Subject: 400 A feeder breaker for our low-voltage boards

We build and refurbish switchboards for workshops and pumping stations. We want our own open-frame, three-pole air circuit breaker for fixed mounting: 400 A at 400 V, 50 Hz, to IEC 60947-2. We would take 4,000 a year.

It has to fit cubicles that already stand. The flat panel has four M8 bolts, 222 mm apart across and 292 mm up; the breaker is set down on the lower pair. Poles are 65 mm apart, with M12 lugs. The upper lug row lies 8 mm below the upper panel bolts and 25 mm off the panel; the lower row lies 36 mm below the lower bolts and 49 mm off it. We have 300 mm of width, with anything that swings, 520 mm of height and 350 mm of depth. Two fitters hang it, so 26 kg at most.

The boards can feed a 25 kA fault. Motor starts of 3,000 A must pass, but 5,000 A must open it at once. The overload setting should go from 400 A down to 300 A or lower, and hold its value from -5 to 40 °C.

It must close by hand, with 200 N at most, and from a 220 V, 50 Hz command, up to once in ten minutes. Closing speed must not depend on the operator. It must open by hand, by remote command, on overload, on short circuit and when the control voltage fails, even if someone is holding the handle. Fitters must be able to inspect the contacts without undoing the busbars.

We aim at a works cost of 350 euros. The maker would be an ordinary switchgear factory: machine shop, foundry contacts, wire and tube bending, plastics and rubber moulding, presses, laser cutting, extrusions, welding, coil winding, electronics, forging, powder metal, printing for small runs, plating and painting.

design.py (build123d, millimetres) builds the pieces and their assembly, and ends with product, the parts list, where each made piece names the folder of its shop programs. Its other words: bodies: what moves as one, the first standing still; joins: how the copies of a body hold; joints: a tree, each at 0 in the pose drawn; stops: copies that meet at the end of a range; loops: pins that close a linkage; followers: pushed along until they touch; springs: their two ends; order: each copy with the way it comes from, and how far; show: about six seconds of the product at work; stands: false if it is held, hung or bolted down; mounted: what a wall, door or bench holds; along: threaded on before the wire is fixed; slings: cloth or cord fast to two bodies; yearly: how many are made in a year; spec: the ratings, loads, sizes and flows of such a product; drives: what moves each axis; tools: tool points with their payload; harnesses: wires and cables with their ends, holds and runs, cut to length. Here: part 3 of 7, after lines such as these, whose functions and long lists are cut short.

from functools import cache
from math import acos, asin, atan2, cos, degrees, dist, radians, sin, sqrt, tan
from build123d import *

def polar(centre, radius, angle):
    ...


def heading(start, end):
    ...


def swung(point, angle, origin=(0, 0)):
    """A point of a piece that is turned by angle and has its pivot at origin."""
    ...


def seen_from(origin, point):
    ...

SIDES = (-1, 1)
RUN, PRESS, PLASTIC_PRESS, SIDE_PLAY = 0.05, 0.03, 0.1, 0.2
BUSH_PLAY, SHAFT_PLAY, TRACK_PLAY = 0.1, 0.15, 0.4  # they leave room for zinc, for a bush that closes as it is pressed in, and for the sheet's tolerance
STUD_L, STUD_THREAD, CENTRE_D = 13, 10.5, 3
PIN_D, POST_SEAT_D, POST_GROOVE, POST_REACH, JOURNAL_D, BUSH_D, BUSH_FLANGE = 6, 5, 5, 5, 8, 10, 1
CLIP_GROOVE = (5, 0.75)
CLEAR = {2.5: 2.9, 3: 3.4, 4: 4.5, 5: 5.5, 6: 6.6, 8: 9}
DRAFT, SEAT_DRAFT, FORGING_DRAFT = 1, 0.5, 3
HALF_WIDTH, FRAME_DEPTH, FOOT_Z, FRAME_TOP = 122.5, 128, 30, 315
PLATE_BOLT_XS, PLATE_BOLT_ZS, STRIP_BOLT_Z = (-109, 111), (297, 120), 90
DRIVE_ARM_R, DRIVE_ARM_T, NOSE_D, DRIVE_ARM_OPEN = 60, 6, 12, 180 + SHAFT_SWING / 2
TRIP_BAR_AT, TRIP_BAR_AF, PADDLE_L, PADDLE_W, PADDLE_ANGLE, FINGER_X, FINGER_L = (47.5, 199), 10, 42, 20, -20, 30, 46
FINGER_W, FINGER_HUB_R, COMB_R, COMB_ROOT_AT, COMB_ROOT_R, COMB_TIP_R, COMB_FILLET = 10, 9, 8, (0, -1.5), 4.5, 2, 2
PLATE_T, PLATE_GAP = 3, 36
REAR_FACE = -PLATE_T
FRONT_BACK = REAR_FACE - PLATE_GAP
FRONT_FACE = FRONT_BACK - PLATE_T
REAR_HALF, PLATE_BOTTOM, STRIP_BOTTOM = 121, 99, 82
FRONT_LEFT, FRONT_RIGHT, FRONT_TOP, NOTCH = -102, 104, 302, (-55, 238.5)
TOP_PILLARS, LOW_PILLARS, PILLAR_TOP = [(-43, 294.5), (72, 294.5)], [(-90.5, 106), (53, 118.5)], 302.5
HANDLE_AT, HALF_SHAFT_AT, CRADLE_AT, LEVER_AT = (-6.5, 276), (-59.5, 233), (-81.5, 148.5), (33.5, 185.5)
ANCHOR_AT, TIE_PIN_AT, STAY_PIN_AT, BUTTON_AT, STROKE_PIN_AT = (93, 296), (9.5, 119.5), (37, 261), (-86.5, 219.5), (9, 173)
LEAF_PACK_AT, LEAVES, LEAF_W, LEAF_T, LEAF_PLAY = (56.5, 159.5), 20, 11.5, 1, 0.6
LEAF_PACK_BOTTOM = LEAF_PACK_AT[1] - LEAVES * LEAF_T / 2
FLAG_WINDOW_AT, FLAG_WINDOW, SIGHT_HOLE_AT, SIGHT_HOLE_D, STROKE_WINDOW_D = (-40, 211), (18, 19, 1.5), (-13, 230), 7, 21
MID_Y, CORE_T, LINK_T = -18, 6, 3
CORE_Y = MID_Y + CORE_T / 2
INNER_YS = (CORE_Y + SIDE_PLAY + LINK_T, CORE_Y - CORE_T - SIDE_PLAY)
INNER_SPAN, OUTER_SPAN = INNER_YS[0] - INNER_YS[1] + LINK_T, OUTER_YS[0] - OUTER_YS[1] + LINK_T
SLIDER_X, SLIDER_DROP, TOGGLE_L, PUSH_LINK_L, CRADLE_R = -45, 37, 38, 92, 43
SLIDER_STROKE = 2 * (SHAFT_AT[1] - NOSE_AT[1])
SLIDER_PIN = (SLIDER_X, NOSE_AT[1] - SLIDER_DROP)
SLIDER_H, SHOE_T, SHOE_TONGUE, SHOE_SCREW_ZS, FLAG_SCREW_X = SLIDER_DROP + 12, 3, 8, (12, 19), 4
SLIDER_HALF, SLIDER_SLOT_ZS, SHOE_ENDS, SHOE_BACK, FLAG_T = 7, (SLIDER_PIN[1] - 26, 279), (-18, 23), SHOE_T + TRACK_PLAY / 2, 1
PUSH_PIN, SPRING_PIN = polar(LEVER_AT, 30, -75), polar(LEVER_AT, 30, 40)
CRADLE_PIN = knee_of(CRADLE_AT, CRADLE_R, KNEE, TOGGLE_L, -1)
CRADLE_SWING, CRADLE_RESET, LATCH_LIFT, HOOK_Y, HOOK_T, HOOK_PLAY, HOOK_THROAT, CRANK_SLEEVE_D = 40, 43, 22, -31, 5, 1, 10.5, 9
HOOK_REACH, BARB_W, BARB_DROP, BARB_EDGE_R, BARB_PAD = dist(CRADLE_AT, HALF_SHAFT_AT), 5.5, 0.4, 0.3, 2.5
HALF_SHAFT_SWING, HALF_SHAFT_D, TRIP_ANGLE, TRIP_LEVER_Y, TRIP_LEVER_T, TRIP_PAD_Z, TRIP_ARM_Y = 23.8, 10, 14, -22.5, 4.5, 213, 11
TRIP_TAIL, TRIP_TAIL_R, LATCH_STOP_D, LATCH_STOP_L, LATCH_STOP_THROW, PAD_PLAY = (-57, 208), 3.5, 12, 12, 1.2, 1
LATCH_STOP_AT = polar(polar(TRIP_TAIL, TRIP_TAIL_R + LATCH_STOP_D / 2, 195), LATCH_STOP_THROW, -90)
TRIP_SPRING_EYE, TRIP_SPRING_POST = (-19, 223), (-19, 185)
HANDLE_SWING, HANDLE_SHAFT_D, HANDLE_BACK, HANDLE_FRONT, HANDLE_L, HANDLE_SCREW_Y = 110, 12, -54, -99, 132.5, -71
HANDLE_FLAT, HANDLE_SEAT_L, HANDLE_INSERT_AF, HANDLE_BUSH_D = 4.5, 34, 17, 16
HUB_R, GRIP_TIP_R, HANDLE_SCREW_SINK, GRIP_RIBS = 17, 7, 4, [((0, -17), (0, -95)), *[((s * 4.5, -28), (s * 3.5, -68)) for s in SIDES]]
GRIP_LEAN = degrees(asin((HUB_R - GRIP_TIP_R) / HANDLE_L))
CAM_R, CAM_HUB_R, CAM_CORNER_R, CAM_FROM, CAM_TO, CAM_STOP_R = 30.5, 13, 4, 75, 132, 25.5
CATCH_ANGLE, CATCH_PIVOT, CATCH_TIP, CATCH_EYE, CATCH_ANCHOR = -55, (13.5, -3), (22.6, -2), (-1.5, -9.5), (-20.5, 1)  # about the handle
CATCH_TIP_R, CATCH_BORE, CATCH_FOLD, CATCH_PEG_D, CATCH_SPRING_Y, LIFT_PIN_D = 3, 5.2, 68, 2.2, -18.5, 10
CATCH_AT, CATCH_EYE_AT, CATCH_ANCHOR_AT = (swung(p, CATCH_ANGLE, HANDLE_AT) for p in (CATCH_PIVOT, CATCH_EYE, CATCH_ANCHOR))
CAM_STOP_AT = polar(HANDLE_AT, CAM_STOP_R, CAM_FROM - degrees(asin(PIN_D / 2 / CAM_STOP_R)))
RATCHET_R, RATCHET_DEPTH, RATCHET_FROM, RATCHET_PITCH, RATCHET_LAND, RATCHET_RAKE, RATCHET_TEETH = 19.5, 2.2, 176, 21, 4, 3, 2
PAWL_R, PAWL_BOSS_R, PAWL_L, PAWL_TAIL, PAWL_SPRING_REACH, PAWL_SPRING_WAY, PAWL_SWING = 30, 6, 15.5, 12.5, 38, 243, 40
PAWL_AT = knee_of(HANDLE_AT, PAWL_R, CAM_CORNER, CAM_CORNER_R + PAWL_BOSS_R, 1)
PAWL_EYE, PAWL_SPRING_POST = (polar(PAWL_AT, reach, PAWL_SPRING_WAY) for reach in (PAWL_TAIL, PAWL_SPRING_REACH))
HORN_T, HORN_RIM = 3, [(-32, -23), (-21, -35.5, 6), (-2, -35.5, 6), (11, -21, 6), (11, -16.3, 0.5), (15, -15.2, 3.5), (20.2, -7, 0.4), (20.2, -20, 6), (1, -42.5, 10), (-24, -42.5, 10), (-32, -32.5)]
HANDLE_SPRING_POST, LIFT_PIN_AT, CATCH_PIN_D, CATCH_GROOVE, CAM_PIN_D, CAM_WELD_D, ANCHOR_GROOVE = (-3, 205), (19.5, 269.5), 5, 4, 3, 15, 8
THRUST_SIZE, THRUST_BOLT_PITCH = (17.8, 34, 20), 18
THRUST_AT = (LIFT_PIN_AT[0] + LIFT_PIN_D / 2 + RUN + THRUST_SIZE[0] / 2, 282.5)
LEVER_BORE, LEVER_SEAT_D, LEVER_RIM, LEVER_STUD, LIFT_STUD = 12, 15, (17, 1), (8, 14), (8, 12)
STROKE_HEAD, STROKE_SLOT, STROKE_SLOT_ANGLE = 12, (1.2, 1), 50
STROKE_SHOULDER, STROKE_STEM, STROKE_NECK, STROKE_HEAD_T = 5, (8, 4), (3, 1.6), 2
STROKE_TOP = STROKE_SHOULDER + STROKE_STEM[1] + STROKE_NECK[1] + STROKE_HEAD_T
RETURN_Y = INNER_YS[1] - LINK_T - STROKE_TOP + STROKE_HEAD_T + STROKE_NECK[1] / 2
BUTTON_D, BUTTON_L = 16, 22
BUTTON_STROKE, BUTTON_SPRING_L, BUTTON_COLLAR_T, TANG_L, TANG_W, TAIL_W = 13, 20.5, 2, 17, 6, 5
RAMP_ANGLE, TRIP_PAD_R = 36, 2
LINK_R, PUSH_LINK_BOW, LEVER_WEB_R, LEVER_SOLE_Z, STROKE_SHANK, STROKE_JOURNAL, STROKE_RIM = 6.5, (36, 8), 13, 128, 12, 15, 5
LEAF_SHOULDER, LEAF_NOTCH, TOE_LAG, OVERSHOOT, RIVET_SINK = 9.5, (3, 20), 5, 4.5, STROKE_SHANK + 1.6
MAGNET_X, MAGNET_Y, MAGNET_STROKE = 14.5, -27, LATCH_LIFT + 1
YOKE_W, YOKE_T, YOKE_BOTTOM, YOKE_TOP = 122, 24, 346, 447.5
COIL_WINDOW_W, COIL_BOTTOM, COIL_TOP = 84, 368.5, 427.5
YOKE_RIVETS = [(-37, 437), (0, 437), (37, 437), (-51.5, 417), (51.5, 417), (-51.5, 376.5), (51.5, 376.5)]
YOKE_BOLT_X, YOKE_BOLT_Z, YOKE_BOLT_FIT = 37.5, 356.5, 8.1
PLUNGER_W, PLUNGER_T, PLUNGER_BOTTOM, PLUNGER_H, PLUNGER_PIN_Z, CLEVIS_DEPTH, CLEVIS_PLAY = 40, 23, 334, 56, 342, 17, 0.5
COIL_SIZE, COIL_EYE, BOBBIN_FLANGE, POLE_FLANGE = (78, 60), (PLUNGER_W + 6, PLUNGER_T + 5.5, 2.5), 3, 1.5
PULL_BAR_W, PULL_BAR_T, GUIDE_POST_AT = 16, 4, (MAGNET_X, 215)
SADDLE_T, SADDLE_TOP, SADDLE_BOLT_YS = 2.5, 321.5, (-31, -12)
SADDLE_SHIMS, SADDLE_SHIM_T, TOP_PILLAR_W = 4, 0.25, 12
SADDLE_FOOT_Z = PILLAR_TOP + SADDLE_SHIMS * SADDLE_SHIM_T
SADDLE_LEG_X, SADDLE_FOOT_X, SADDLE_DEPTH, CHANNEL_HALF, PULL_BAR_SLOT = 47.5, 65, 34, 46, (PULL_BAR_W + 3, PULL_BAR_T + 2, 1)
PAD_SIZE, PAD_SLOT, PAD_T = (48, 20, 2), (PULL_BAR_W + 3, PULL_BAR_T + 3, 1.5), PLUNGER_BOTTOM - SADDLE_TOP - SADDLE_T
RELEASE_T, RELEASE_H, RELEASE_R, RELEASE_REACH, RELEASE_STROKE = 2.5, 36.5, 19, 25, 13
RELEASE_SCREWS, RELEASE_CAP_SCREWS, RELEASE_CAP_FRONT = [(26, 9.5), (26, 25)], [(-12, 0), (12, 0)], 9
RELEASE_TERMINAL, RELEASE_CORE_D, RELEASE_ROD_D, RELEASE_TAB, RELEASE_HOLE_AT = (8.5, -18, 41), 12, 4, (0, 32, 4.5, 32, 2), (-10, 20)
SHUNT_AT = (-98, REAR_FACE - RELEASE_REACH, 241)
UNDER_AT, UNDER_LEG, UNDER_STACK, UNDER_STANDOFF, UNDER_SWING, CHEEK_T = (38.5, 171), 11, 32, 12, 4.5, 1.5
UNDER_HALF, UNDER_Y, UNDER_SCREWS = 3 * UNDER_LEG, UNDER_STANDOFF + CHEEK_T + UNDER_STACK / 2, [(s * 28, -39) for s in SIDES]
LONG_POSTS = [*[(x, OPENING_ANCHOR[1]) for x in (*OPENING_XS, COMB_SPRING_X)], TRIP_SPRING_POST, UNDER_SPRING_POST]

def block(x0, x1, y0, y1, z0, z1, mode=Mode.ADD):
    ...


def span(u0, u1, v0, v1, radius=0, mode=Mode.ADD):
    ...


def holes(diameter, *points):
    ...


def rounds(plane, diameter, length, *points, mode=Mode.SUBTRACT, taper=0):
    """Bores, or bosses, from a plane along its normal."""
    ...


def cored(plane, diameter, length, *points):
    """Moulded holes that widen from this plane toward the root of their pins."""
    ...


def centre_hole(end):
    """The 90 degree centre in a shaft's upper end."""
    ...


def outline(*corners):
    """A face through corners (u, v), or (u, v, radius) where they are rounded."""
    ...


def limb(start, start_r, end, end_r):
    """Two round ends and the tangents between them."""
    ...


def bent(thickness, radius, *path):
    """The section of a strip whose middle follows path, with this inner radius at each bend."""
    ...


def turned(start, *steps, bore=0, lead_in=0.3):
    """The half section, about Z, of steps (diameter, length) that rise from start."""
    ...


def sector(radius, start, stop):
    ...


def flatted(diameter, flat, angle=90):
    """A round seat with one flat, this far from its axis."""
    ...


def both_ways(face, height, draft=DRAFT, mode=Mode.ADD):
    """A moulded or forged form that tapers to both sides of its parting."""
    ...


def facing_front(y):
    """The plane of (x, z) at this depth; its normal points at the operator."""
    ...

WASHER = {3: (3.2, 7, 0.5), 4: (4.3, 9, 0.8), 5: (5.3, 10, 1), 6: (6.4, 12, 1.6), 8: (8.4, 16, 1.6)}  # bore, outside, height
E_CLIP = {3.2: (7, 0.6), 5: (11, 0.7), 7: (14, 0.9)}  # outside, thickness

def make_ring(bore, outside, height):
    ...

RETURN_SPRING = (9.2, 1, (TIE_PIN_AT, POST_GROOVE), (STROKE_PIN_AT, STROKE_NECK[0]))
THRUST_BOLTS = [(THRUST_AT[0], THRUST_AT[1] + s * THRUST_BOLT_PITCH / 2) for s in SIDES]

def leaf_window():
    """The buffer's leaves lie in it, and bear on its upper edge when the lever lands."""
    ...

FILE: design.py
def make_rear_plate():
    shunt_screws = [(SHUNT_AT[0] + x, SHUNT_AT[2] + z) for x, z in RELEASE_SCREWS]
    undervoltage_screws = [swung(p, 0, UNDER_AT) for p in UNDER_SCREWS]
    with BuildPart() as plate:
        with BuildSketch():
            span(-REAR_HALF, REAR_HALF, PLATE_BOTTOM, FRAME_TOP, 2)
            holes(CLEAR[6], *TOP_PILLARS, *LOW_PILLARS, CAM_STOP_AT, GUIDE_POST_AT, *[(x, z) for x in PLATE_BOLT_XS for z in PLATE_BOLT_ZS])
            holes(BUSH_D, HANDLE_AT, HALF_SHAFT_AT, CRADLE_AT)
            holes(PIN_D, PAWL_AT, ANCHOR_AT, TIE_PIN_AT, STAY_PIN_AT, *LONG_POSTS)
            holes(LEVER_STUD[0], LEVER_AT)
            holes(CLEAR[8], *THRUST_BOLTS)
            holes(POST_SEAT_D, HANDLE_SPRING_POST, PAWL_SPRING_POST)
            holes(4, *shunt_screws)
            holes(5, *undervoltage_screws, LATCH_STOP_AT)
            span(*[SLIDER_X + s * (SHOE_TONGUE + TRACK_PLAY) / 2 for s in SIDES], *SLIDER_SLOT_ZS, 2, Mode.SUBTRACT)
            leaf_window()
            with Locations(BUTTON_AT):
                Rectangle(LINK_T + 0.3, TAIL_W + 0.3, mode=Mode.SUBTRACT)
        extrude(amount=PLATE_T)
    return plate.part


def make_front_plate():
    with BuildPart() as plate:
        with BuildSketch():
            add(outline((FRONT_LEFT, PLATE_BOTTOM, 10), (FRONT_RIGHT, PLATE_BOTTOM, 12), (FRONT_RIGHT, FRONT_TOP, 12),
                        (NOTCH[0], FRONT_TOP, 12), (*NOTCH, 14), (FRONT_LEFT, NOTCH[1], 10)))
            holes(CLEAR[6], *TOP_PILLARS, *LOW_PILLARS)
            holes(BUSH_D, HALF_SHAFT_AT, CRADLE_AT, LEVER_AT)
            holes(PIN_D, ANCHOR_AT, TIE_PIN_AT, STAY_PIN_AT)
            holes(HANDLE_BUSH_D, HANDLE_AT)
            holes(BUTTON_D + 2 * SIDE_PLAY, BUTTON_AT)
            holes(STROKE_WINDOW_D, STROKE_PIN_AT)
            holes(SIGHT_HOLE_D, SIGHT_HOLE_AT)
            leaf_window()
            with Locations(FLAG_WINDOW_AT):
                RectangleRounded(*FLAG_WINDOW, mode=Mode.SUBTRACT)
        extrude(amount=PLATE_T)
    return plate.part


def film_label(width, height, radius):
    with BuildPart() as label:
        with BuildSketch():
            RectangleRounded(width, height, radius)
        extrude(amount=0.2)
    return label.part


def make_rating_label():
    return film_label(80, 59, 0.5)


def make_warning_label():
    return film_label(41, 15, 0.5)


def make_type_label():
    return film_label(43, 32, 2)


@cache
def make_top_pillar():
    """A bar with an M6 stud at each end; the magnet's saddle is bolted on top."""
    half, top = TOP_PILLAR_W / 2, PILLAR_TOP - TOP_PILLARS[0][1]
    with BuildPart() as pillar:
        block(-half, half, -half, top, 0, PLATE_GAP)
        revolve(turned(-STUD_L, (6, PLATE_GAP + 2 * STUD_L), lead_in=0.6), Axis.Z)
        rounds(Plane.XZ.offset(-top), 5, top + 6, *[(0, REAR_FACE - y) for y in SADDLE_BOLT_YS])
    return pillar.part


@cache
def make_low_pillar():
    with BuildPart() as pillar:
        revolve(turned(-STUD_L, (6, STUD_L), (11, PLATE_GAP), (6, STUD_L), lead_in=0.6), Axis.Z)
    return pillar.part


@cache
def make_buffer_leaf():
    """Twenty span the mechanism plates as a pack, which takes what the plunger's pad leaves: they bend 0.3 mm in a closing, and 0.8 mm if the latch is open."""
    half, (depth, width) = LEAF_W / 2, LEAF_NOTCH
    with BuildPart() as leaf:
        with BuildSketch():
            span(-half, half, FRONT_FACE - 1, 1, 1)
            span(0, half + LEAF_SHOULDER, FRONT_BACK + SIDE_PLAY, REAR_FACE - SIDE_PLAY, 1)
            span(-LEAF_W, depth - half, MID_Y - width / 2, MID_Y + width / 2, 2, Mode.SUBTRACT)
        extrude(amount=LEAF_T)
    return leaf.part


GUARD_SEAT, GUARD_T = 18, 1.5


def make_spring_anchor():
    """Bolted through the rear plate; the closing spring hooks in the groove behind the guard disc."""
    with BuildPart() as anchor:
        revolve(turned(-STUD_L, (6, STUD_L), (11, 13), (ANCHOR_GROOVE, 4), (11, 1), (10 - RUN, PLATE_GAP - GUARD_SEAT), (PIN_D - BUSH_PLAY, PLATE_T + 1.5), lead_in=0.8), Axis.Z)
    return anchor.part


def make_guard_disc():
    return make_ring(10.2, 28, GUARD_T)


def make_guard_sleeve():
    """Between the guard disc and the front plate"""
    return make_ring(10.3, 12.7, PLATE_GAP - GUARD_SEAT - GUARD_T)


def make_tie_pin():
    """Bolted through the rear plate; the return spring hooks in its groove."""
    groove, neck = REAR_FACE - RETURN_Y, RETURN_SPRING[0] / 2 + 1
    with BuildPart() as pin:
        revolve(turned(-STUD_L, (6, STUD_L), (10, groove - neck), (8, neck - 1), (POST_GROOVE, 2), (8, PLATE_GAP - groove - 1), (PIN_D - BUSH_PLAY, PLATE_T + 0.5), lead_in=0.8), Axis.Z)
    return pin.part


def make_stay_pin():
    """Pressed into the rear plate, it dowels the front plate beside the handle's bearing."""
    with BuildPart() as pin:
        revolve(turned(-PLATE_T, (PIN_D + PRESS, PLATE_T), (8, PLATE_GAP), (PIN_D - BUSH_PLAY, PLATE_T + 0.5), lead_in=0.5), Axis.Z)
    return pin.part


LEVER_HUB_L, LEVER_SHOULDER = INNER_SPAN + 2 * LEVER_RIM[1], REAR_FACE - INNER_YS[0] - LEVER_RIM[1] - SIDE_PLAY
LEVER_SLEEVE_AT = LEVER_SHOULDER + LEVER_HUB_L + 2 * SIDE_PLAY


def make_lever_post():
    """Bolted through the rear plate; a bush in the front plate steadies its other end."""
    with BuildPart() as post:
        revolve(turned(-LEVER_STUD[1], LEVER_STUD, (16, LEVER_SHOULDER), (LEVER_BORE - BUSH_PLAY, PLATE_GAP - LEVER_SHOULDER), (JOURNAL_D - BUSH_PLAY, PLATE_T + 2), lead_in=0.8), Axis.Z)
    return post.part


def make_lever_sleeve():
    """Keeps the lever's hub in its layer"""
    return make_ring(13, 16, PLATE_GAP - LEVER_SLEEVE_AT)


GUIDE_SHOULDER = REAR_FACE - MAGNET_Y - PULL_BAR_T / 2 - SIDE_PLAY
GUIDE_NECK = PULL_BAR_T + 2 * SIDE_PLAY


def make_guide_post():
    """Bolted through the rear plate; the pull bar's slot runs on its neck"""
    with BuildPart() as post:
        revolve(turned(-STUD_L, (6, STUD_L), (11, GUIDE_SHOULDER), (PIN_D, GUIDE_NECK), CLIP_GROOVE, (PIN_D, 1.75), lead_in=0.6), Axis.Z)
    return post.part


def make_thrust_block():
    """The lift pin slides up its left face, which takes the closing catch's side thrust. It is set in its bolt holes until the hook latches just after the pawl's first click"""
    width, height, depth = THRUST_SIZE
    with BuildPart() as thrust:
        with BuildSketch():
            Rectangle(width, height)
            holes(8, *[seen_from(THRUST_AT, bolt) for bolt in THRUST_BOLTS])
        extrude(amount=depth)
    return thrust.part


# ================================================================ mechanism: linkage
@cache
def make_lever_plate():
    """Its foot reaches round the buffer's leaves, and lands flat on them from below once the plunger has squeezed its pad by a quarter."""
    pins = [seen_from(LEVER_AT, p) for p in (STROKE_PIN_AT, PUSH_PIN, SPRING_PIN)]
    (toe, top), sole = seen_from(LEVER_AT, (LEAF_PACK_AT[0], LEAF_PACK_BOTTOM)), LEVER_SOLE_Z - LEVER_AT[1]
    foot = [(*swung((toe + x, top + z), -TOE_LAG), radius) for x, z, radius in ((5, -8, 6), (5, 0, 1), (-6.5, 0, 2))]
    with BuildPart() as plate:
        with BuildSketch():
            Circle(LEVER_WEB_R)
            add(limb((0, 0), 12, pins[0], STROKE_SHANK / 2 + STROKE_RIM))
            add(limb((0, 0), 10, pins[2], 7.5))
            add(outline((-LEVER_WEB_R, 0), (-LEVER_WEB_R + 2, sole, 16), (toe - 8, sole, 16), *foot, (LEVER_WEB_R + 1.5, pins[1][1] - 1, 6), (LEVER_WEB_R, 0)))
            holes(LEVER_SEAT_D, (0, 0))
            holes(STROKE_SHANK, pins[0])
            holes(PIN_D, *pins[1:])
        extrude(amount=LINK_T)
        rounds(Plane.XY, RIVET_SINK, (RIVET_SINK - STROKE_SHANK) / 2, pins[0], taper=45)
    return plate.part


LEVER_COLLAR = (18, INNER_SPAN - 2 * LINK_T)


def make_lever_hub():
    """Its collar spaces the lever's two plates, and its ends are rolled over them."""
    seat = (LEVER_SEAT_D, LINK_T)
    with BuildPart() as hub:
        revolve(turned(-LEVER_RIM[1], LEVER_RIM, seat, LEVER_COLLAR, seat, LEVER_RIM, bore=LEVER_BORE), Axis.Z)
    return hub.part


def stroke_pin_blank(shank=LINK_T):
    with BuildPart() as blank:
        revolve(turned(-shank, (STROKE_SHANK, shank), (STROKE_JOURNAL, STROKE_SHOULDER), STROKE_STEM, STROKE_NECK, (STROKE_HEAD, STROKE_HEAD_T)), Axis.Z)
    return blank.part


def slotted_stroke_pin(shank=LINK_T):
    width, depth = STROKE_SLOT
    with BuildPart() as pin:
        add(stroke_pin_blank(shank))
        block(-STROKE_HEAD, STROKE_HEAD, -width / 2, width / 2, STROKE_TOP - depth, STROKE_TOP, Mode.SUBTRACT)
    return pin.part


def make_stroke_pin():
    """Riveted flush into the lever's front plate, it runs in the pull bar's foot; the return spring hooks in its neck."""
    with BuildPart() as pin:
        add(slotted_stroke_pin())
        rounds(Plane.XY.offset(-LINK_T), RIVET_SINK, (RIVET_SINK - JOURNAL_D) / 2, (0, 0), mode=Mode.ADD, taper=45)
    return pin.part


def flat_link(thickness, *path):
    with BuildPart() as link:
        with BuildSketch():
            for start, end in zip(path, path[1:]):
                add(limb(start, LINK_R, end, LINK_R))
            holes(PIN_D, path[0], path[-1])
        extrude(amount=thickness)
    return link.part


@cache
def make_toggle_link():
    return flat_link(LINK_T, (0, 0), (TOGGLE_L, 0))


def make_push_link():
    """Bowed over the cradle's crank."""
    return flat_link(CORE_T, (0, 0), PUSH_LINK_BOW, (PUSH_LINK_L, 0))


CRADLE_COLLAR_D, CRANK_SQUARE, HOOK_SQUARE, SQUARE_CORNER, CRANK_SEAT_AT, HOOK_SEAT_AT = 21, 15, 13, 1, REAR_FACE - CORE_Y, REAR_FACE - HOOK_Y
CRADLE_SQUARES = [(HOOK_SQUARE + PRESS, HOOK_SEAT_AT), (CRANK_SQUARE + PRESS, CRANK_SEAT_AT)]

FRONT_JOURNAL = (JOURNAL_D - BUSH_PLAY, PLATE_T + 1)
SHAFT_END = PLATE_GAP - SIDE_PLAY + FRONT_JOURNAL[1]


def cradle_shaft_blank():
    with BuildPart() as shaft:
        revolve(turned(-PLATE_T, (JOURNAL_D - BUSH_PLAY, PLATE_T + BUSH_FLANGE + SIDE_PLAY), (CRADLE_COLLAR_D, PLATE_GAP - BUSH_FLANGE - 2 * SIDE_PLAY), FRONT_JOURNAL), Axis.Z)
    return shaft.part


def make_cradle_shaft():
    """Crank and hook are pressed on squares, each against a shoulder."""
    with BuildPart() as shaft:
        add(cradle_shaft_blank())
        for square, shoulder in CRADLE_SQUARES:
            with BuildSketch(Plane.XY.offset(shoulder)):
                Circle(CRADLE_COLLAR_D)
                RectangleRounded(square, square, SQUARE_CORNER, mode=Mode.SUBTRACT)
            extrude(amount=PLATE_GAP, mode=Mode.SUBTRACT)
    return shaft.part


CRANK_TURN = heading(CRADLE_AT, CRADLE_PIN)
HOOK_TURN = heading(CRADLE_AT, HALF_SHAFT_AT) - 90 - CRADLE_SWING


def make_cradle_crank():
    with BuildPart() as crank:
        with BuildSketch():
            add(limb((0, 0), 15, (CRADLE_R, 0), 9))
            RectangleRounded(CRANK_SQUARE, CRANK_SQUARE, SQUARE_CORNER, mode=Mode.SUBTRACT)
            holes(CRANK_SLEEVE_D, (CRADLE_R, 0))
        extrude(amount=CORE_T)
    return crank.part


def make_crank_sleeve():
    with BuildPart() as sleeve:
        revolve(turned(0, (CRANK_SLEEVE_D + PRESS, INNER_SPAN), bore=PIN_D), Axis.Z)
    return sleeve.part


def latch_hook_blank(stock=0):
    reach, face, back = HOOK_REACH, -HALF_SHAFT_D / 2, -HALF_SHAFT_D / 2 - BARB_W
    barb = [(back, reach - BARB_DROP, 2), (face + stock, reach - BARB_DROP, BARB_EDGE_R + stock), (face + stock, reach + BARB_PAD - stock), (face - 0.6, reach + BARB_PAD + 0.6, 1), (face - 0.6, reach + 6, 1.5)]
    with BuildPart() as hook:
        with BuildSketch():
            Circle(14)
            add(outline((-7, 0), (10, 0), (HOOK_THROAT + 6, reach - 30, 40), (HOOK_THROAT + 6, reach + 13, 11), (back, reach + 13, 8), *barb, (HOOK_THROAT, reach + 6, 4), (HOOK_THROAT, reach - 8, 30)))
            fillet(vertices().filter_by_position(Axis.Y, 1, 15), 8)
            RectangleRounded(HOOK_SQUARE, HOOK_SQUARE, SQUARE_CORNER, rotation=CRANK_TURN - HOOK_TURN, mode=Mode.SUBTRACT)
        extrude(amount=HOOK_T)
    return hook.part


def make_latch_hook():
    """Latched, the half-shaft lies on +Y, and the barb's ground face bears flat on its round side. The tapered shank is the spring that takes the closing blow: 1.2 kN, 450 MPa."""
    return latch_hook_blank()


LEVER_FLAT, ARM_FLAT, NOTCH_R, NOTCH_FLOOR, NOTCH_WAY = 4.2, 3, 0.5, -1.2, heading(CRADLE_AT, HALF_SHAFT_AT) - 21
LEVER_SEAT_AT, NOTCH_SPAN, ARM_SEAT_AT = REAR_FACE - TRIP_LEVER_Y, (REAR_FACE - HOOK_Y - HOOK_PLAY, REAR_FACE - HOOK_Y + HOOK_T + HOOK_PLAY), REAR_FACE - TRIP_ARM_Y + LINK_T


def half_shaft_blank():
    groove, width = ARM_SEAT_AT - LINK_T, E_CLIP[7][1] + RUN
    with BuildPart() as shaft:
        revolve(turned(groove - 2.25, (JOURNAL_D - BUSH_PLAY, 1.5), CLIP_GROOVE, (JOURNAL_D - BUSH_PLAY, SIDE_PLAY - groove), (11, LEVER_SEAT_AT - SIDE_PLAY),
                       (HALF_SHAFT_D, TRIP_LEVER_T), (7, width), (HALF_SHAFT_D, PLATE_GAP - SIDE_PLAY - LEVER_SEAT_AT - TRIP_LEVER_T - width), FRONT_JOURNAL), Axis.Z)
        centre_hole(SHAFT_END)
    return shaft.part


def make_half_shaft():
    """Cut past its axis where the hook passes, which it lets go after 12 degrees; trip lever and trip arm sit on flats, each behind a clip."""
    with BuildPart() as shaft:
        add(half_shaft_blank())
        block(-6, 6, -6, -LEVER_FLAT, LEVER_SEAT_AT, PLATE_GAP, Mode.SUBTRACT)
        block(-6, 6, -6, -ARM_FLAT, ARM_SEAT_AT - 2 * LINK_T, ARM_SEAT_AT, Mode.SUBTRACT)
        with BuildSketch(Plane.XZ.rotated((0, 0, NOTCH_WAY))):
            span(NOTCH_FLOOR, HALF_SHAFT_D, *NOTCH_SPAN, NOTCH_R)
        extrude(amount=HALF_SHAFT_D, both=True, mode=Mode.SUBTRACT)
    return shaft.part


TRIP_PAD = TRIP_PAD_Z - HALF_SHAFT_AT[1]
TRIP_HUB_R, TRIP_ELBOW, TRIP_BOSS, TRIP_BOSS_ENDS = 7, (-21, TRIP_PAD - 3.5), (-42.5, TRIP_PAD - 5), (-8, 10.5)
RAMP_TRACK = [BUTTON_AT[0] - HALF_SHAFT_AT[0] + x for x in (-10, 3)]


def make_trip_lever():
    """The button's ramp and the shunt release press its pad down, whose edge is rounded under the ramp; it parts on its front face."""
    face, arms = Plane.XY.offset(TRIP_LEVER_T), (((0, 0), TRIP_HUB_R, TRIP_ELBOW, 3.5), (TRIP_ELBOW, 3.5, TRIP_BOSS, 5))
    with BuildPart() as lever:
        for arm in arms:
            extrude(face * limb(*arm), -TRIP_LEVER_T, taper=SEAT_DRAFT)
        for reach in TRIP_BOSS_ENDS:
            rounds(face, 10, reach, TRIP_BOSS, mode=Mode.ADD, taper=SEAT_DRAFT)
        fillet(lever.edges().group_by(Axis.Z)[-1], 1)
        cored(face.offset(TRIP_BOSS_ENDS[1] - 2), 5.5, TRIP_BOSS_ENDS[0] - TRIP_BOSS_ENDS[1], TRIP_BOSS)
        fillet(lever.faces().filter_by(Plane.XY).sort_by(Axis.Z)[-2].edges(), 0.6)
        for end, back, radius in (((0, 0), 11, 3.6), (TRIP_BOSS, 8, 2.3)):  # both arms are cored out from behind
            way = heading(TRIP_ELBOW, end)
            extrude(limb(polar(TRIP_ELBOW, 2.5, way), 1.4, polar(end, -back, way), radius), TRIP_LEVER_T / 2, taper=SEAT_DRAFT, mode=Mode.SUBTRACT)
        fillet(lever.edges().filter_by_position(Axis.Z, TRIP_LEVER_T / 2 - 0.01, TRIP_LEVER_T / 2 + 0.01).filter_by(Plane.XY), 0.6)
        with BuildSketch(Plane.YZ.offset(RAMP_TRACK[0])):
            span(TRIP_PAD - TRIP_PAD_R, TRIP_PAD + 1, TRIP_LEVER_T - TRIP_PAD_R, TRIP_LEVER_T + 1)
            holes(2 * TRIP_PAD_R, (TRIP_PAD - TRIP_PAD_R, TRIP_LEVER_T - TRIP_PAD_R))
        extrude(amount=RAMP_TRACK[1] - RAMP_TRACK[0], mode=Mode.SUBTRACT)
        extrude(flatted(HALF_SHAFT_D + RUN, LEVER_FLAT + RUN / 2, -90), TRIP_LEVER_T, mode=Mode.SUBTRACT)
    return lever.part


FINGER_TOP = polar(TRIP_BAR_AT, FINGER_L, PADDLE_ANGLE + 180)[1] + COMB_TIP_R


def make_trip_arm():
    """Behind the rear plate, where the trip bar's finger lifts it; its spring holds its tail on the latch stop."""
    toe, eye = seen_from(HALF_SHAFT_AT, (-FINGER_X - 1, FINGER_TOP + 4)), seen_from(HALF_SHAFT_AT, TRIP_SPRING_EYE)
    with BuildPart() as arm:
        with BuildSketch():
            add(limb((0, 0), 7, toe, 4))
            add(limb(toe, 3.5, eye, 5.5))
            add(limb((0, 0), 6, seen_from(HALF_SHAFT_AT, TRIP_TAIL), TRIP_TAIL_R))
            add(flatted(JOURNAL_D - BUSH_PLAY - PRESS, ARM_FLAT - PRESS / 2, -90), mode=Mode.SUBTRACT)
            holes(POST_SEAT_D, eye)
        extrude(amount=LINK_T)
    return arm.part


def make_latch_stop():
    """An eccentric about its bolt: it is turned until the hook bites 1 mm on the half-shaft, then clamped"""
    with BuildPart() as stop:
        rounds(Plane.XY, LATCH_STOP_D, LATCH_STOP_L, (0, LATCH_STOP_THROW), mode=Mode.ADD)
        rounds(Plane.XY, WASHER[5][0], LATCH_STOP_L, (0, 0))
    return stop.part


SLIDER_FRONT, SLIDER_BACK, SLIDER_WINDOW, FLAG_THREAD = -4, REAR_FACE - MID_Y - TRACK_PLAY / 2, (DRIVE_ARM_T + 2, NOSE_D + 2 * RUN), 4.5


def slider_casting(stock=0):
    """About the toggle's upper pin, on the linkage's middle plane; the drive arm's nose works in its window.

    While the breaker is closed its horn holds the closing catch folded, so that the handle turns idly and can't draw the contacts apart.
    """
    with BuildPart() as slider:
        with BuildSketch(Plane.XZ):
            with Locations(seen_from((SLIDER_X, SLIDER_PIN[1] + SLIDER_STROKE), HANDLE_AT)):
                add(outline(*HORN_RIM))
        extrude(amount=HORN_T / 2, both=True)
        block(-SLIDER_HALF, SLIDER_HALF, SLIDER_FRONT, SLIDER_BACK + stock, 8.5, SLIDER_H)
        with BuildSketch(Plane.XZ):
            Circle(SLIDER_HALF)
            span(-SLIDER_HALF, SLIDER_HALF, 0, 9)
        extrude(amount=CORE_T / 2, both=True)
        with BuildSketch(Plane.XZ):
            with Locations((0, SLIDER_DROP)):
                RectangleRounded(*[size - 2 * stock for size in SLIDER_WINDOW], 1)
        extrude(amount=SLIDER_BACK, both=True, mode=Mode.SUBTRACT)
        with BuildSketch(facing_front(-SLIDER_FRONT)):
            span(-SLIDER_WINDOW[0] / 2, SLIDER_WINDOW[0] / 2, SLIDER_DROP - 13, SLIDER_H + 3, 2)
        extrude(amount=-SLIDER_BACK, mode=Mode.SUBTRACT)
    return slider.part


def make_slider():
    with BuildPart() as slider:
        add(slider_casting())
        rounds(facing_front(CORE_T / 2), PIN_D, CORE_T, (0, 0))
        rounds(facing_front(SLIDER_BACK), 3, SLIDER_BACK - SLIDER_FRONT, *[(0, z) for z in SHOE_SCREW_ZS])
        rounds(Plane.XY.offset(SLIDER_H), 3, -FLAG_THREAD, (-FLAG_SCREW_X, 0), (FLAG_SCREW_X, 0))
    return slider.part


def make_slider_shoe():
    """Its tongue runs in the rear plate's slot, whose track is bare and greased."""
    with BuildPart() as shoe:
        block(-SLIDER_HALF, SLIDER_HALF, *SHOE_ENDS, 0, SHOE_T)
        block(-SHOE_TONGUE / 2, SHOE_TONGUE / 2, *SHOE_ENDS, SHOE_T, SHOE_T + PLATE_T + TRACK_PLAY)
        rounds(Plane.XY, CLEAR[3], 7, *[(0, z) for z in SHOE_SCREW_ZS])
    return shoe.part


def make_flag():
    """Hangs from the slider's top; one field or the other stands behind the window."""
    face, middle = FRONT_BACK + 1.5 - MID_Y, FLAG_WINDOW_AT[0] - SLIDER_X
    field = FLAG_WINDOW_AT[1] - SLIDER_PIN[1] - SLIDER_H
    with BuildPart() as flag:
        extrude(Plane.YZ * bent(FLAG_T, FLAG_T, (-SLIDER_FRONT, FLAG_T / 2), (face, FLAG_T / 2), (face, field)), SLIDER_HALF, both=True)
        with BuildSketch(facing_front(face + FLAG_T / 2)):
            span(-SLIDER_HALF, middle + 13, field - SLIDER_STROKE - 13, field + 12, 2)
        extrude(amount=FLAG_T)
        rounds(Plane.XY, 3.2, FLAG_T, (-FLAG_SCREW_X, 0), (FLAG_SCREW_X, 0))
    return flag.part


# ================================================================ handle and button
def make_handle_shaft():
    end = REAR_FACE - HANDLE_BACK + HANDLE_SEAT_L
    with BuildPart() as shaft:
        revolve(turned(-PLATE_T - 1, (JOURNAL_D - BUSH_PLAY, PLATE_T + 1 + SIDE_PLAY), (HANDLE_SHAFT_D - BUSH_PLAY, end - SIDE_PLAY), lead_in=0.5), Axis.Z)
        block(-6, 6, HANDLE_FLAT, 6, REAR_FACE - HANDLE_BACK, end, Mode.SUBTRACT)
        rounds(Plane.XZ.offset(-6), 4, 12, (0, REAR_FACE - HANDLE_SCREW_Y))
    return shaft.part


@cache
def make_handle_cam():
    """A sector that works between the stop and the pawl's boss, with an ear for the closing catch and teeth for the pawl; its weld lies in a chamfer and is dressed flush for the bush."""
    ear, faces = seen_from(HANDLE_AT, CATCH_AT), [RATCHET_FROM + k * RATCHET_PITCH for k in range(RATCHET_TEETH)]
    teeth = [polar((0, 0), r, a) for face in faces for r, a in ((RATCHET_R - RATCHET_DEPTH, face - RATCHET_RAKE), (RATCHET_R, face), (RATCHET_R, face + RATCHET_LAND))]
    with BuildPart() as cam:
        with BuildSketch():
            add(sector(CAM_R, CAM_FROM, CAM_TO))
            fillet(vertices().sort_by_distance((0, 0, 0))[1:], CAM_CORNER_R)
            Circle(CAM_HUB_R)
            add(limb((0, 0), 10, ear, 5.2))
            add(outline((0, 0), *teeth[1:], polar((0, 0), 10, faces[-1] + 45)))
            fillet([vertices().sort_by_distance((*polar((0, 0), CAM_HUB_R, a), 0))[0] for a in (CAM_FROM, CAM_TO)], 3)
            holes(HANDLE_SHAFT_D, (0, 0))
            holes(CATCH_PIN_D, ear)
            holes(CAM_PIN_D, seen_from(HANDLE_AT, CATCH_ANCHOR_AT))
        extrude(amount=LINK_T)
        rounds(Plane.XY.offset(LINK_T), CAM_WELD_D, (HANDLE_SHAFT_D - CAM_WELD_D) / 2, (0, 0), taper=45)
    return cam.part


def make_closing_catch():
    """Its tail lies against the handle's shaft while its tip lifts the pull bar; it slips off at full stroke, and folds on the way back"""
    tip, tail = seen_from(CATCH_PIVOT, CATCH_TIP), seen_from(CATCH_PIVOT, polar((0, 0), HANDLE_SHAFT_D / 2 + 2.5, -76))
    eye = seen_from(CATCH_PIVOT, CATCH_EYE)
    with BuildPart() as catch:
        with BuildSketch():
            Circle(5.2)
            add(limb((0, -1), 4, tip, CATCH_TIP_R))
            add(limb((0, -2), 3.4, tail, 2.5))
            fillet(vertices().sort_by_distance((0, 1, 0))[:3], 1.5)
            holes(CATCH_BORE, (0, 0))
        extrude(amount=CORE_T)
        extrude(limb(tail, 2, eye, 1.8), 1.5)
        rounds(Plane.XY, CATCH_PEG_D, CORE_T, eye, mode=Mode.ADD)
    return catch.part


def make_handle_pawl():
    """Its spring points it at the handle's shaft, and the cam's teeth drag it either way.

    It drops behind the first tooth just before the hook latches, and behind the last after the catch has slipped, so a handle that is let go can't ease the contacts shut
    """
    eye = seen_from(PAWL_AT, PAWL_EYE)
    with BuildPart() as pawl:
        with BuildSketch():
            Circle(PAWL_BOSS_R)
            add(limb((0, 0), 3.5, polar((0, 0), PAWL_L, heading(PAWL_AT, HANDLE_AT)), 0.5))
            add(limb((0, 0), 5, eye, 5))
            holes(POST_SEAT_D, (0, 0), eye)
        extrude(amount=LINK_T)
    return pawl.part


def make_catch_pin():
    """The handle's spring hooks in its groove."""
    groove = REAR_FACE - POST_REACH - INNER_YS[0]
    with BuildPart() as pin:
        revolve(turned(-groove - 2.25, (8, 1.5), (CATCH_GROOVE, 1.5), (PIN_D, groove - 0.75), (CATCH_PIN_D + PRESS, INNER_SPAN)), Axis.Z)
    return pin.part


HANDLE_H, HANDLE_PARTING, HANDLE_SCREW = HANDLE_BACK - HANDLE_FRONT, 26, (0, HANDLE_BACK - HANDLE_SCREW_Y)
GRIP_BACK = [(-HUB_R - 1, HANDLE_PARTING), (-60, HANDLE_H - 13.5, 300), (5 - HANDLE_L, HANDLE_H - 10, 6), (1 - HANDLE_L, HANDLE_H - 12.5, 3),
             (-HANDLE_L - GRIP_TIP_R - 1, HANDLE_H - 12.5), (-HANDLE_L - GRIP_TIP_R - 1, HANDLE_PARTING)]
GRIP_HOLLOW = ((0, -32), 10.5, (0, 3 - HANDLE_L), 3.7)


def grip_section(y, radius, blend):
    """Half of the grip, square to its flank, at the hub or at the tip."""
    flank, shoulder = Plane.XZ.rotated((0, 0, -GRIP_LEAN)), radius - (HANDLE_H - HANDLE_PARTING) * tan(radians(DRAFT))
    return Pos(0, y) * (flank * outline((0, HANDLE_PARTING), (radius, HANDLE_PARTING), (shoulder, HANDLE_H, blend), (0, HANDLE_H)))


def make_handle():
    """The back of its hub is z = 0; the grip points along -Y, and the mould parts along its back edge."""
    parting, screw_face = Plane.XY.offset(HANDLE_PARTING), Plane.XZ.offset(-HUB_R)
    hub, tip = grip_section(0, HUB_R, 9.5), grip_section(-HANDLE_L, GRIP_TIP_R, 5)
    with BuildPart() as handle:
        loft([hub, tip], ruled=True)
        mirror(about=Plane.YZ)
        revolve(hub, Axis.Z, 180 + 2 * GRIP_LEAN)
        revolve(tip, Axis((0, -HANDLE_L, 0), (0, 0, -1)), 180 - 2 * GRIP_LEAN)
        extrude(Plane.YZ * outline(*GRIP_BACK), HUB_R + 1, both=True, mode=Mode.SUBTRACT)
        rounds(parting, 2 * HUB_R, -HANDLE_PARTING, (0, 0), mode=Mode.ADD, taper=DRAFT)
        fillet(handle.edges().group_by(Axis.Z)[0], 2)
        extrude(parting * limb(*GRIP_HOLLOW), HANDLE_H - HANDLE_PARTING - 5, taper=DRAFT, mode=Mode.SUBTRACT)
        with BuildSketch(Plane.XY.offset(HANDLE_H - 0.3)):
            for start, end in GRIP_RIBS:
                add(limb(start, 0.9, end, 0.7))
        extrude(amount=1)
        fillet(handle.edges().group_by(Axis.Z)[-1], 0.5)
        with BuildSketch():
            RegularPolygon(HANDLE_INSERT_AF / 2, 6, major_radius=False)
        extrude(amount=HANDLE_SEAT_L, mode=Mode.SUBTRACT)
        cored(screw_face.offset(HANDLE_SCREW_SINK), 9, -HANDLE_SCREW_SINK, HANDLE_SCREW)
        rounds(screw_face, CLEAR[4], HUB_R, HANDLE_SCREW)
    return handle.part


def make_handle_insert():
    with BuildPart() as insert:
        with BuildSketch():
            RegularPolygon(HANDLE_INSERT_AF / 2, 6, major_radius=False)
            add(flatted(HANDLE_SHAFT_D, HANDLE_FLAT), mode=Mode.SUBTRACT)
        extrude(amount=HANDLE_SEAT_L)
        rounds(Plane.XZ, CLEAR[4], -HANDLE_INSERT_AF, HANDLE_SCREW)
    return insert.part


def make_button():
    """Its collar bears on the back of the front plate, z = 0."""
    with BuildPart() as button:
        rounds(Plane.XY, BUTTON_D, BUTTON_L, (0, 0), mode=Mode.ADD, taper=SEAT_DRAFT)
        fillet(button.edges().sort_by(Axis.Z)[-1], 1)
        rounds(Plane.XY, BUTTON_D + 2, -BUTTON_COLLAR_T, (0, 0), mode=Mode.ADD)
        with BuildSketch(Plane.XY.offset(TANG_L)):
            Rectangle(LINK_T + RUN, TANG_W + RUN)
        extrude(amount=-TANG_L - BUTTON_COLLAR_T, taper=-SEAT_DRAFT, mode=Mode.SUBTRACT)
        block(-1.7, 1.7, -BUTTON_D, 0, -BUTTON_COLLAR_T, 0, Mode.SUBTRACT)
    return button.part


def make_button_slide():
    """Along Y from the rear plate's face: tail, stop, spring seat, ramp and tang"""
    pad, ramp = TRIP_PAD_Z + PAD_PLAY - BUTTON_AT[1], TRIP_LEVER_Y - TRIP_LEVER_T - REAR_FACE + TRIP_PAD_R * (1 - tan(radians(RAMP_ANGLE / 2)))
    run = BUTTON_STROKE + 0.3
    seat, stop, collar, tip, half = -BUTTON_SPRING_L, -BUTTON_STROKE, -PLATE_GAP + BUTTON_COLLAR_T, -PLATE_GAP - TANG_L, TANG_W / 2
    end, tail, guide = PLATE_T + 1, TAIL_W / 2, 0.75 * TAIL_W
    with BuildPart() as slide:
        extrude(outline((end, -tail, 1), (end, tail, 1), (stop, tail), (stop, guide), (seat, guide), (seat, -pad), (collar, -pad), (collar, half), (tip, half, 1),
                        (tip, -half, 1), (ramp - run, -half), (ramp - run, pad - run * tan(radians(RAMP_ANGLE))), (ramp, pad), (seat, pad), (seat, -guide),
                        (stop, -guide), (stop, -tail)), LINK_T)
    return slide.part


# ================================================================ closing magnet, drawn about its axis
def make_yoke():
    with BuildPart() as yoke:
        with BuildSketch():
            span(-YOKE_W / 2, YOKE_W / 2, YOKE_BOTTOM, YOKE_TOP, 16)
            span(-COIL_WINDOW_W / 2, COIL_WINDOW_W / 2, COIL_BOTTOM, COIL_TOP, mode=Mode.SUBTRACT)
            span(-PLUNGER_W / 2 - 0.3, PLUNGER_W / 2 + 0.3, YOKE_BOTTOM, COIL_BOTTOM, mode=Mode.SUBTRACT)
            holes(4.1, *YOKE_RIVETS)
            holes(YOKE_BOLT_FIT, (-YOKE_BOLT_X, YOKE_BOLT_Z), (YOKE_BOLT_X, YOKE_BOLT_Z))
        extrude(amount=YOKE_T)
    return yoke.part


BOBBIN_H, POLE_L = COIL_TOP - COIL_BOTTOM - POLE_FLANGE, COIL_TOP - PLUNGER_BOTTOM - PLUNGER_H - MAGNET_STROKE
POLE_SIZE, POLE_SPIGOT, CLEVIS_W = (44, 28, 2), (PLUNGER_W + 0.6, PLUNGER_T + 0.6, 1), PULL_BAR_T + CLEVIS_PLAY


def bobbin(flanges, eye, bore, height, flange_t):
    """Flanges, the coil's eye and the bore are (width, depth, corner). It parts on y = 0; two cores meet in the middle of its bore."""
    (width, depth, corner), reach = eye, flanges[1] / 2 + 1
    rim = [(width / 2 - SIDE_PLAY, -depth / 2, corner), (width / 2, 0), (width / 2 - SIDE_PLAY, depth / 2, corner)]
    with BuildPart() as former:
        with BuildSketch():
            RectangleRounded(*flanges)
        extrude(amount=height)
        with BuildPart(mode=Mode.SUBTRACT):  # the winding's room
            with BuildSketch(Plane.XZ) as room:
                span(-flanges[0], flanges[0], flange_t, height - flange_t)
            both_ways(room.sketch, reach, -SEAT_DRAFT)
            extrude(outline(*rim, *[(-x, -y, *r) for x, y, *r in rim]), height, mode=Mode.SUBTRACT)
        with BuildPart(mode=Mode.INTERSECT):
            with BuildSketch(Plane.XZ) as outside:
                span(-flanges[0] / 2, flanges[0] / 2, 0, height)
            both_ways(outside.sketch, reach, SEAT_DRAFT)
        with BuildSketch(Plane.XY.offset(height / 2)) as waist:
            RectangleRounded(*bore)
        both_ways(waist.sketch, height / 2, -SEAT_DRAFT, Mode.SUBTRACT)
    return former.part


def winding(size, eye, height):
    with BuildPart() as coil:
        with BuildSketch():
            RectangleRounded(*size)
            RectangleRounded(*eye, mode=Mode.SUBTRACT)
        extrude(amount=height)
    return coil.part


def make_magnet_bobbin():
    return bobbin((COIL_WINDOW_W - 2 * SIDE_PLAY, 64, 11), COIL_EYE, (PLUNGER_W + 2 * SIDE_PLAY, PLUNGER_T + 2 * SIDE_PLAY, 0.8), BOBBIN_H, BOBBIN_FLANGE)


def make_magnet_coil():
    """710 turns of 0.9 mm wire, 4 ohms, taped."""
    return winding((*COIL_SIZE, 17), COIL_EYE, BOBBIN_H - 2 * BOBBIN_FLANGE)


def make_pole_piece():
    """Hangs in the bobbin by its flange, which wedges the coil in the yoke's window."""
    with BuildPart() as pole:
        with BuildSketch():
            RectangleRounded(*POLE_SIZE)
        extrude(amount=-POLE_FLANGE)
        with BuildSketch():
            RectangleRounded(*POLE_SPIGOT)
        extrude(amount=-POLE_L)
    return pole.part


def make_magnet_plunger():
    with BuildPart() as plunger:
        with BuildSketch():
            RectangleRounded(PLUNGER_W, PLUNGER_T, 1)
        extrude(amount=PLUNGER_H)
        block(-PLUNGER_W / 2, PLUNGER_W / 2, -CLEVIS_W / 2, CLEVIS_W / 2, 0, CLEVIS_DEPTH, Mode.SUBTRACT)
        rounds(facing_front(YOKE_T / 2), PIN_D, YOKE_T, (0, PLUNGER_PIN_Z - PLUNGER_BOTTOM))
    return plunger.part


def make_pull_bar():
    """About the plunger's pin."""
    lift, guide, foot = (seen_from((MAGNET_X, PLUNGER_PIN_Z), p) for p in (LIFT_PIN_AT, GUIDE_POST_AT, STROKE_PIN_AT))
    (near, far), eye = [(foot[0] + x, foot[1]) for x in (2.5, -3.5)], STROKE_JOURNAL / 2 + RUN
    with BuildPart() as bar:
        with BuildSketch():
            span(-PULL_BAR_W / 2, PULL_BAR_W / 2, foot[1], 8.5, 2)
            add(limb(near, eye + STROKE_RIM, far, eye + STROKE_RIM))
            with Locations(lift):
                Circle(9.5)
            add(limb((0, guide[1] + OVERSHOOT), 3.3, (0, guide[1] - MAGNET_STROKE - 0.5), 3.3), mode=Mode.SUBTRACT)
            add(limb(near, eye, far, eye), mode=Mode.SUBTRACT)
            holes(PIN_D, (0, 0))
            holes(LIFT_STUD[0], lift)
        extrude(amount=PULL_BAR_T)
    return bar.part


LIFT_COLLAR, LIFT_REACH = (12, 1.8), CORE_Y - MAGNET_Y - PULL_BAR_T / 2


def make_lift_pin():
    """A nut draws its collar against the pull bar; the closing catch lifts it"""
    with BuildPart() as pin:
        revolve(turned(0, (LIFT_PIN_D, LIFT_REACH - LIFT_COLLAR[1]), LIFT_COLLAR, LIFT_STUD, lead_in=0.6), Axis.Z)
    return pin.part


@cache
def make_saddle_shim():
    """As many lie under the saddle as let the magnet carry the hook 3 to 4 mm past the half-shaft, and no more: the springs then give it a blow of 0.6 J."""
    with BuildPart() as shim:
        with BuildSketch():
            span(-TOP_PILLAR_W / 2, TOP_PILLAR_W / 2, FRONT_BACK, FRONT_BACK + SADDLE_DEPTH, 1)
            holes(CLEAR[5], *[(0, y) for y in SADDLE_BOLT_YS])
        extrude(amount=SADDLE_SHIM_T)
    return shim.part


def make_magnet_saddle():
    foot, top, leg = SADDLE_T / 2, SADDLE_TOP - SADDLE_FOOT_Z - SADDLE_T / 2, SADDLE_LEG_X
    with BuildPart() as saddle:
        extrude(facing_front(FRONT_BACK - MAGNET_Y) * bent(SADDLE_T, 2.5, (-SADDLE_FOOT_X, foot), (-leg, foot), (-leg, top), (leg, top), (leg, foot), (SADDLE_FOOT_X, foot)), -SADDLE_DEPTH)
        rounds(Plane.XY, CLEAR[5], SADDLE_T, *[(x - MAGNET_X, y - MAGNET_Y) for x, _ in TOP_PILLARS for y in SADDLE_BOLT_YS])
        with BuildSketch():
            RectangleRounded(*PULL_BAR_SLOT)
        extrude(amount=top + SADDLE_T, mode=Mode.SUBTRACT)
    return saddle.part


CHANNEL_WALL, CHANNEL_H = (YOKE_T + SADDLE_T) / 2, COIL_BOTTOM - SADDLE_TOP - 0.5
CHANNEL_PATH = [(-CHANNEL_WALL, CHANNEL_H), (-CHANNEL_WALL, SADDLE_T / 2), (CHANNEL_WALL, SADDLE_T / 2), (CHANNEL_WALL, CHANNEL_H)]


def make_magnet_channel():
    """The yoke's bolts fit their holes closely, and these are drilled from the saddle's feet after welding."""
    with BuildPart() as channel:
        extrude(Plane.YZ * bent(SADDLE_T, 2, *CHANNEL_PATH), CHANNEL_HALF, both=True)
        rounds(facing_front(YOKE_T), YOKE_BOLT_FIT, 2 * YOKE_T, *[(s * YOKE_BOLT_X, YOKE_BOLT_Z - SADDLE_TOP) for s in SIDES])
        rounds(facing_front(YOKE_T), 8, YOKE_T, (0, PLUNGER_PIN_Z - SADDLE_TOP))  # the way in for the plunger's pin
        with BuildSketch():
            RectangleRounded(*PULL_BAR_SLOT)
        extrude(amount=SADDLE_T, mode=Mode.SUBTRACT)
    return channel.part


def make_plunger_pad():
    """80 Shore A. The plunger lands on it after each closing, so it takes most of the springs' spare energy, and the stroke pin doesn't stop the plunger"""
    with BuildPart() as pad:
        with BuildSketch():
            RectangleRounded(*PAD_SIZE)
            RectangleRounded(*PAD_SLOT, mode=Mode.SUBTRACT)
        extrude(amount=PAD_T, taper=DRAFT)
    return pad.part


# ================================================================ shunt release, drawn about the coil's axis
def make_release_frame():
    half, back = RELEASE_T / 2, RELEASE_REACH - RELEASE_T / 2
    with BuildPart() as frame:
        extrude(Plane.YZ * bent(RELEASE_T, 1.5, (-RELEASE_R, half), (back, half), (back, RELEASE_H - half), (-RELEASE_CAP_FRONT, RELEASE_H - half)), RELEASE_R, both=True)
        extrude(limb((0, 0), RELEASE_R, (0, RELEASE_REACH), RELEASE_R), RELEASE_H, mode=Mode.INTERSECT)
        with BuildSketch(facing_front(RELEASE_REACH)):
            span(*RELEASE_TAB)
        extrude(amount=RELEASE_T)
        rounds(facing_front(RELEASE_REACH), CLEAR[4], RELEASE_T, *RELEASE_SCREWS)
        rounds(facing_front(RELEASE_REACH), 7, RELEASE_T, RELEASE_HOLE_AT)
        rounds(Plane.XY, RELEASE_ROD_D + SIDE_PLAY, RELEASE_T, (0, 0))
        rounds(Plane.XY.offset(RELEASE_H), RELEASE_CORE_D + 2 * SIDE_PLAY, -RELEASE_T, (0, 0))
        rounds(Plane.XY.offset(RELEASE_H), 3, -RELEASE_T, *RELEASE_CAP_SCREWS)
    return frame.part


def make_release_cap():
    """Guides the plunger."""
    with BuildPart() as cap:
        with BuildSketch():
            add(flatted(2 * RELEASE_R + 2, RELEASE_CAP_FRONT, -90))
            holes(RELEASE_CORE_D + SIDE_PLAY, (0, 0))
            holes(CLEAR[3], *RELEASE_CAP_SCREWS)
        extrude(amount=RELEASE_T)
    return cap.part


RELEASE_COIL_D, RELEASE_TUBE_D, RELEASE_FLANGE, RELEASE_BAY, RELEASE_BOBBIN_TOP = 34, 15.5, 2, 9, RELEASE_H - RELEASE_T
BOBBIN_INSERTS = [(s * RELEASE_TERMINAL[0], RELEASE_TERMINAL[2]) for s in SIDES]
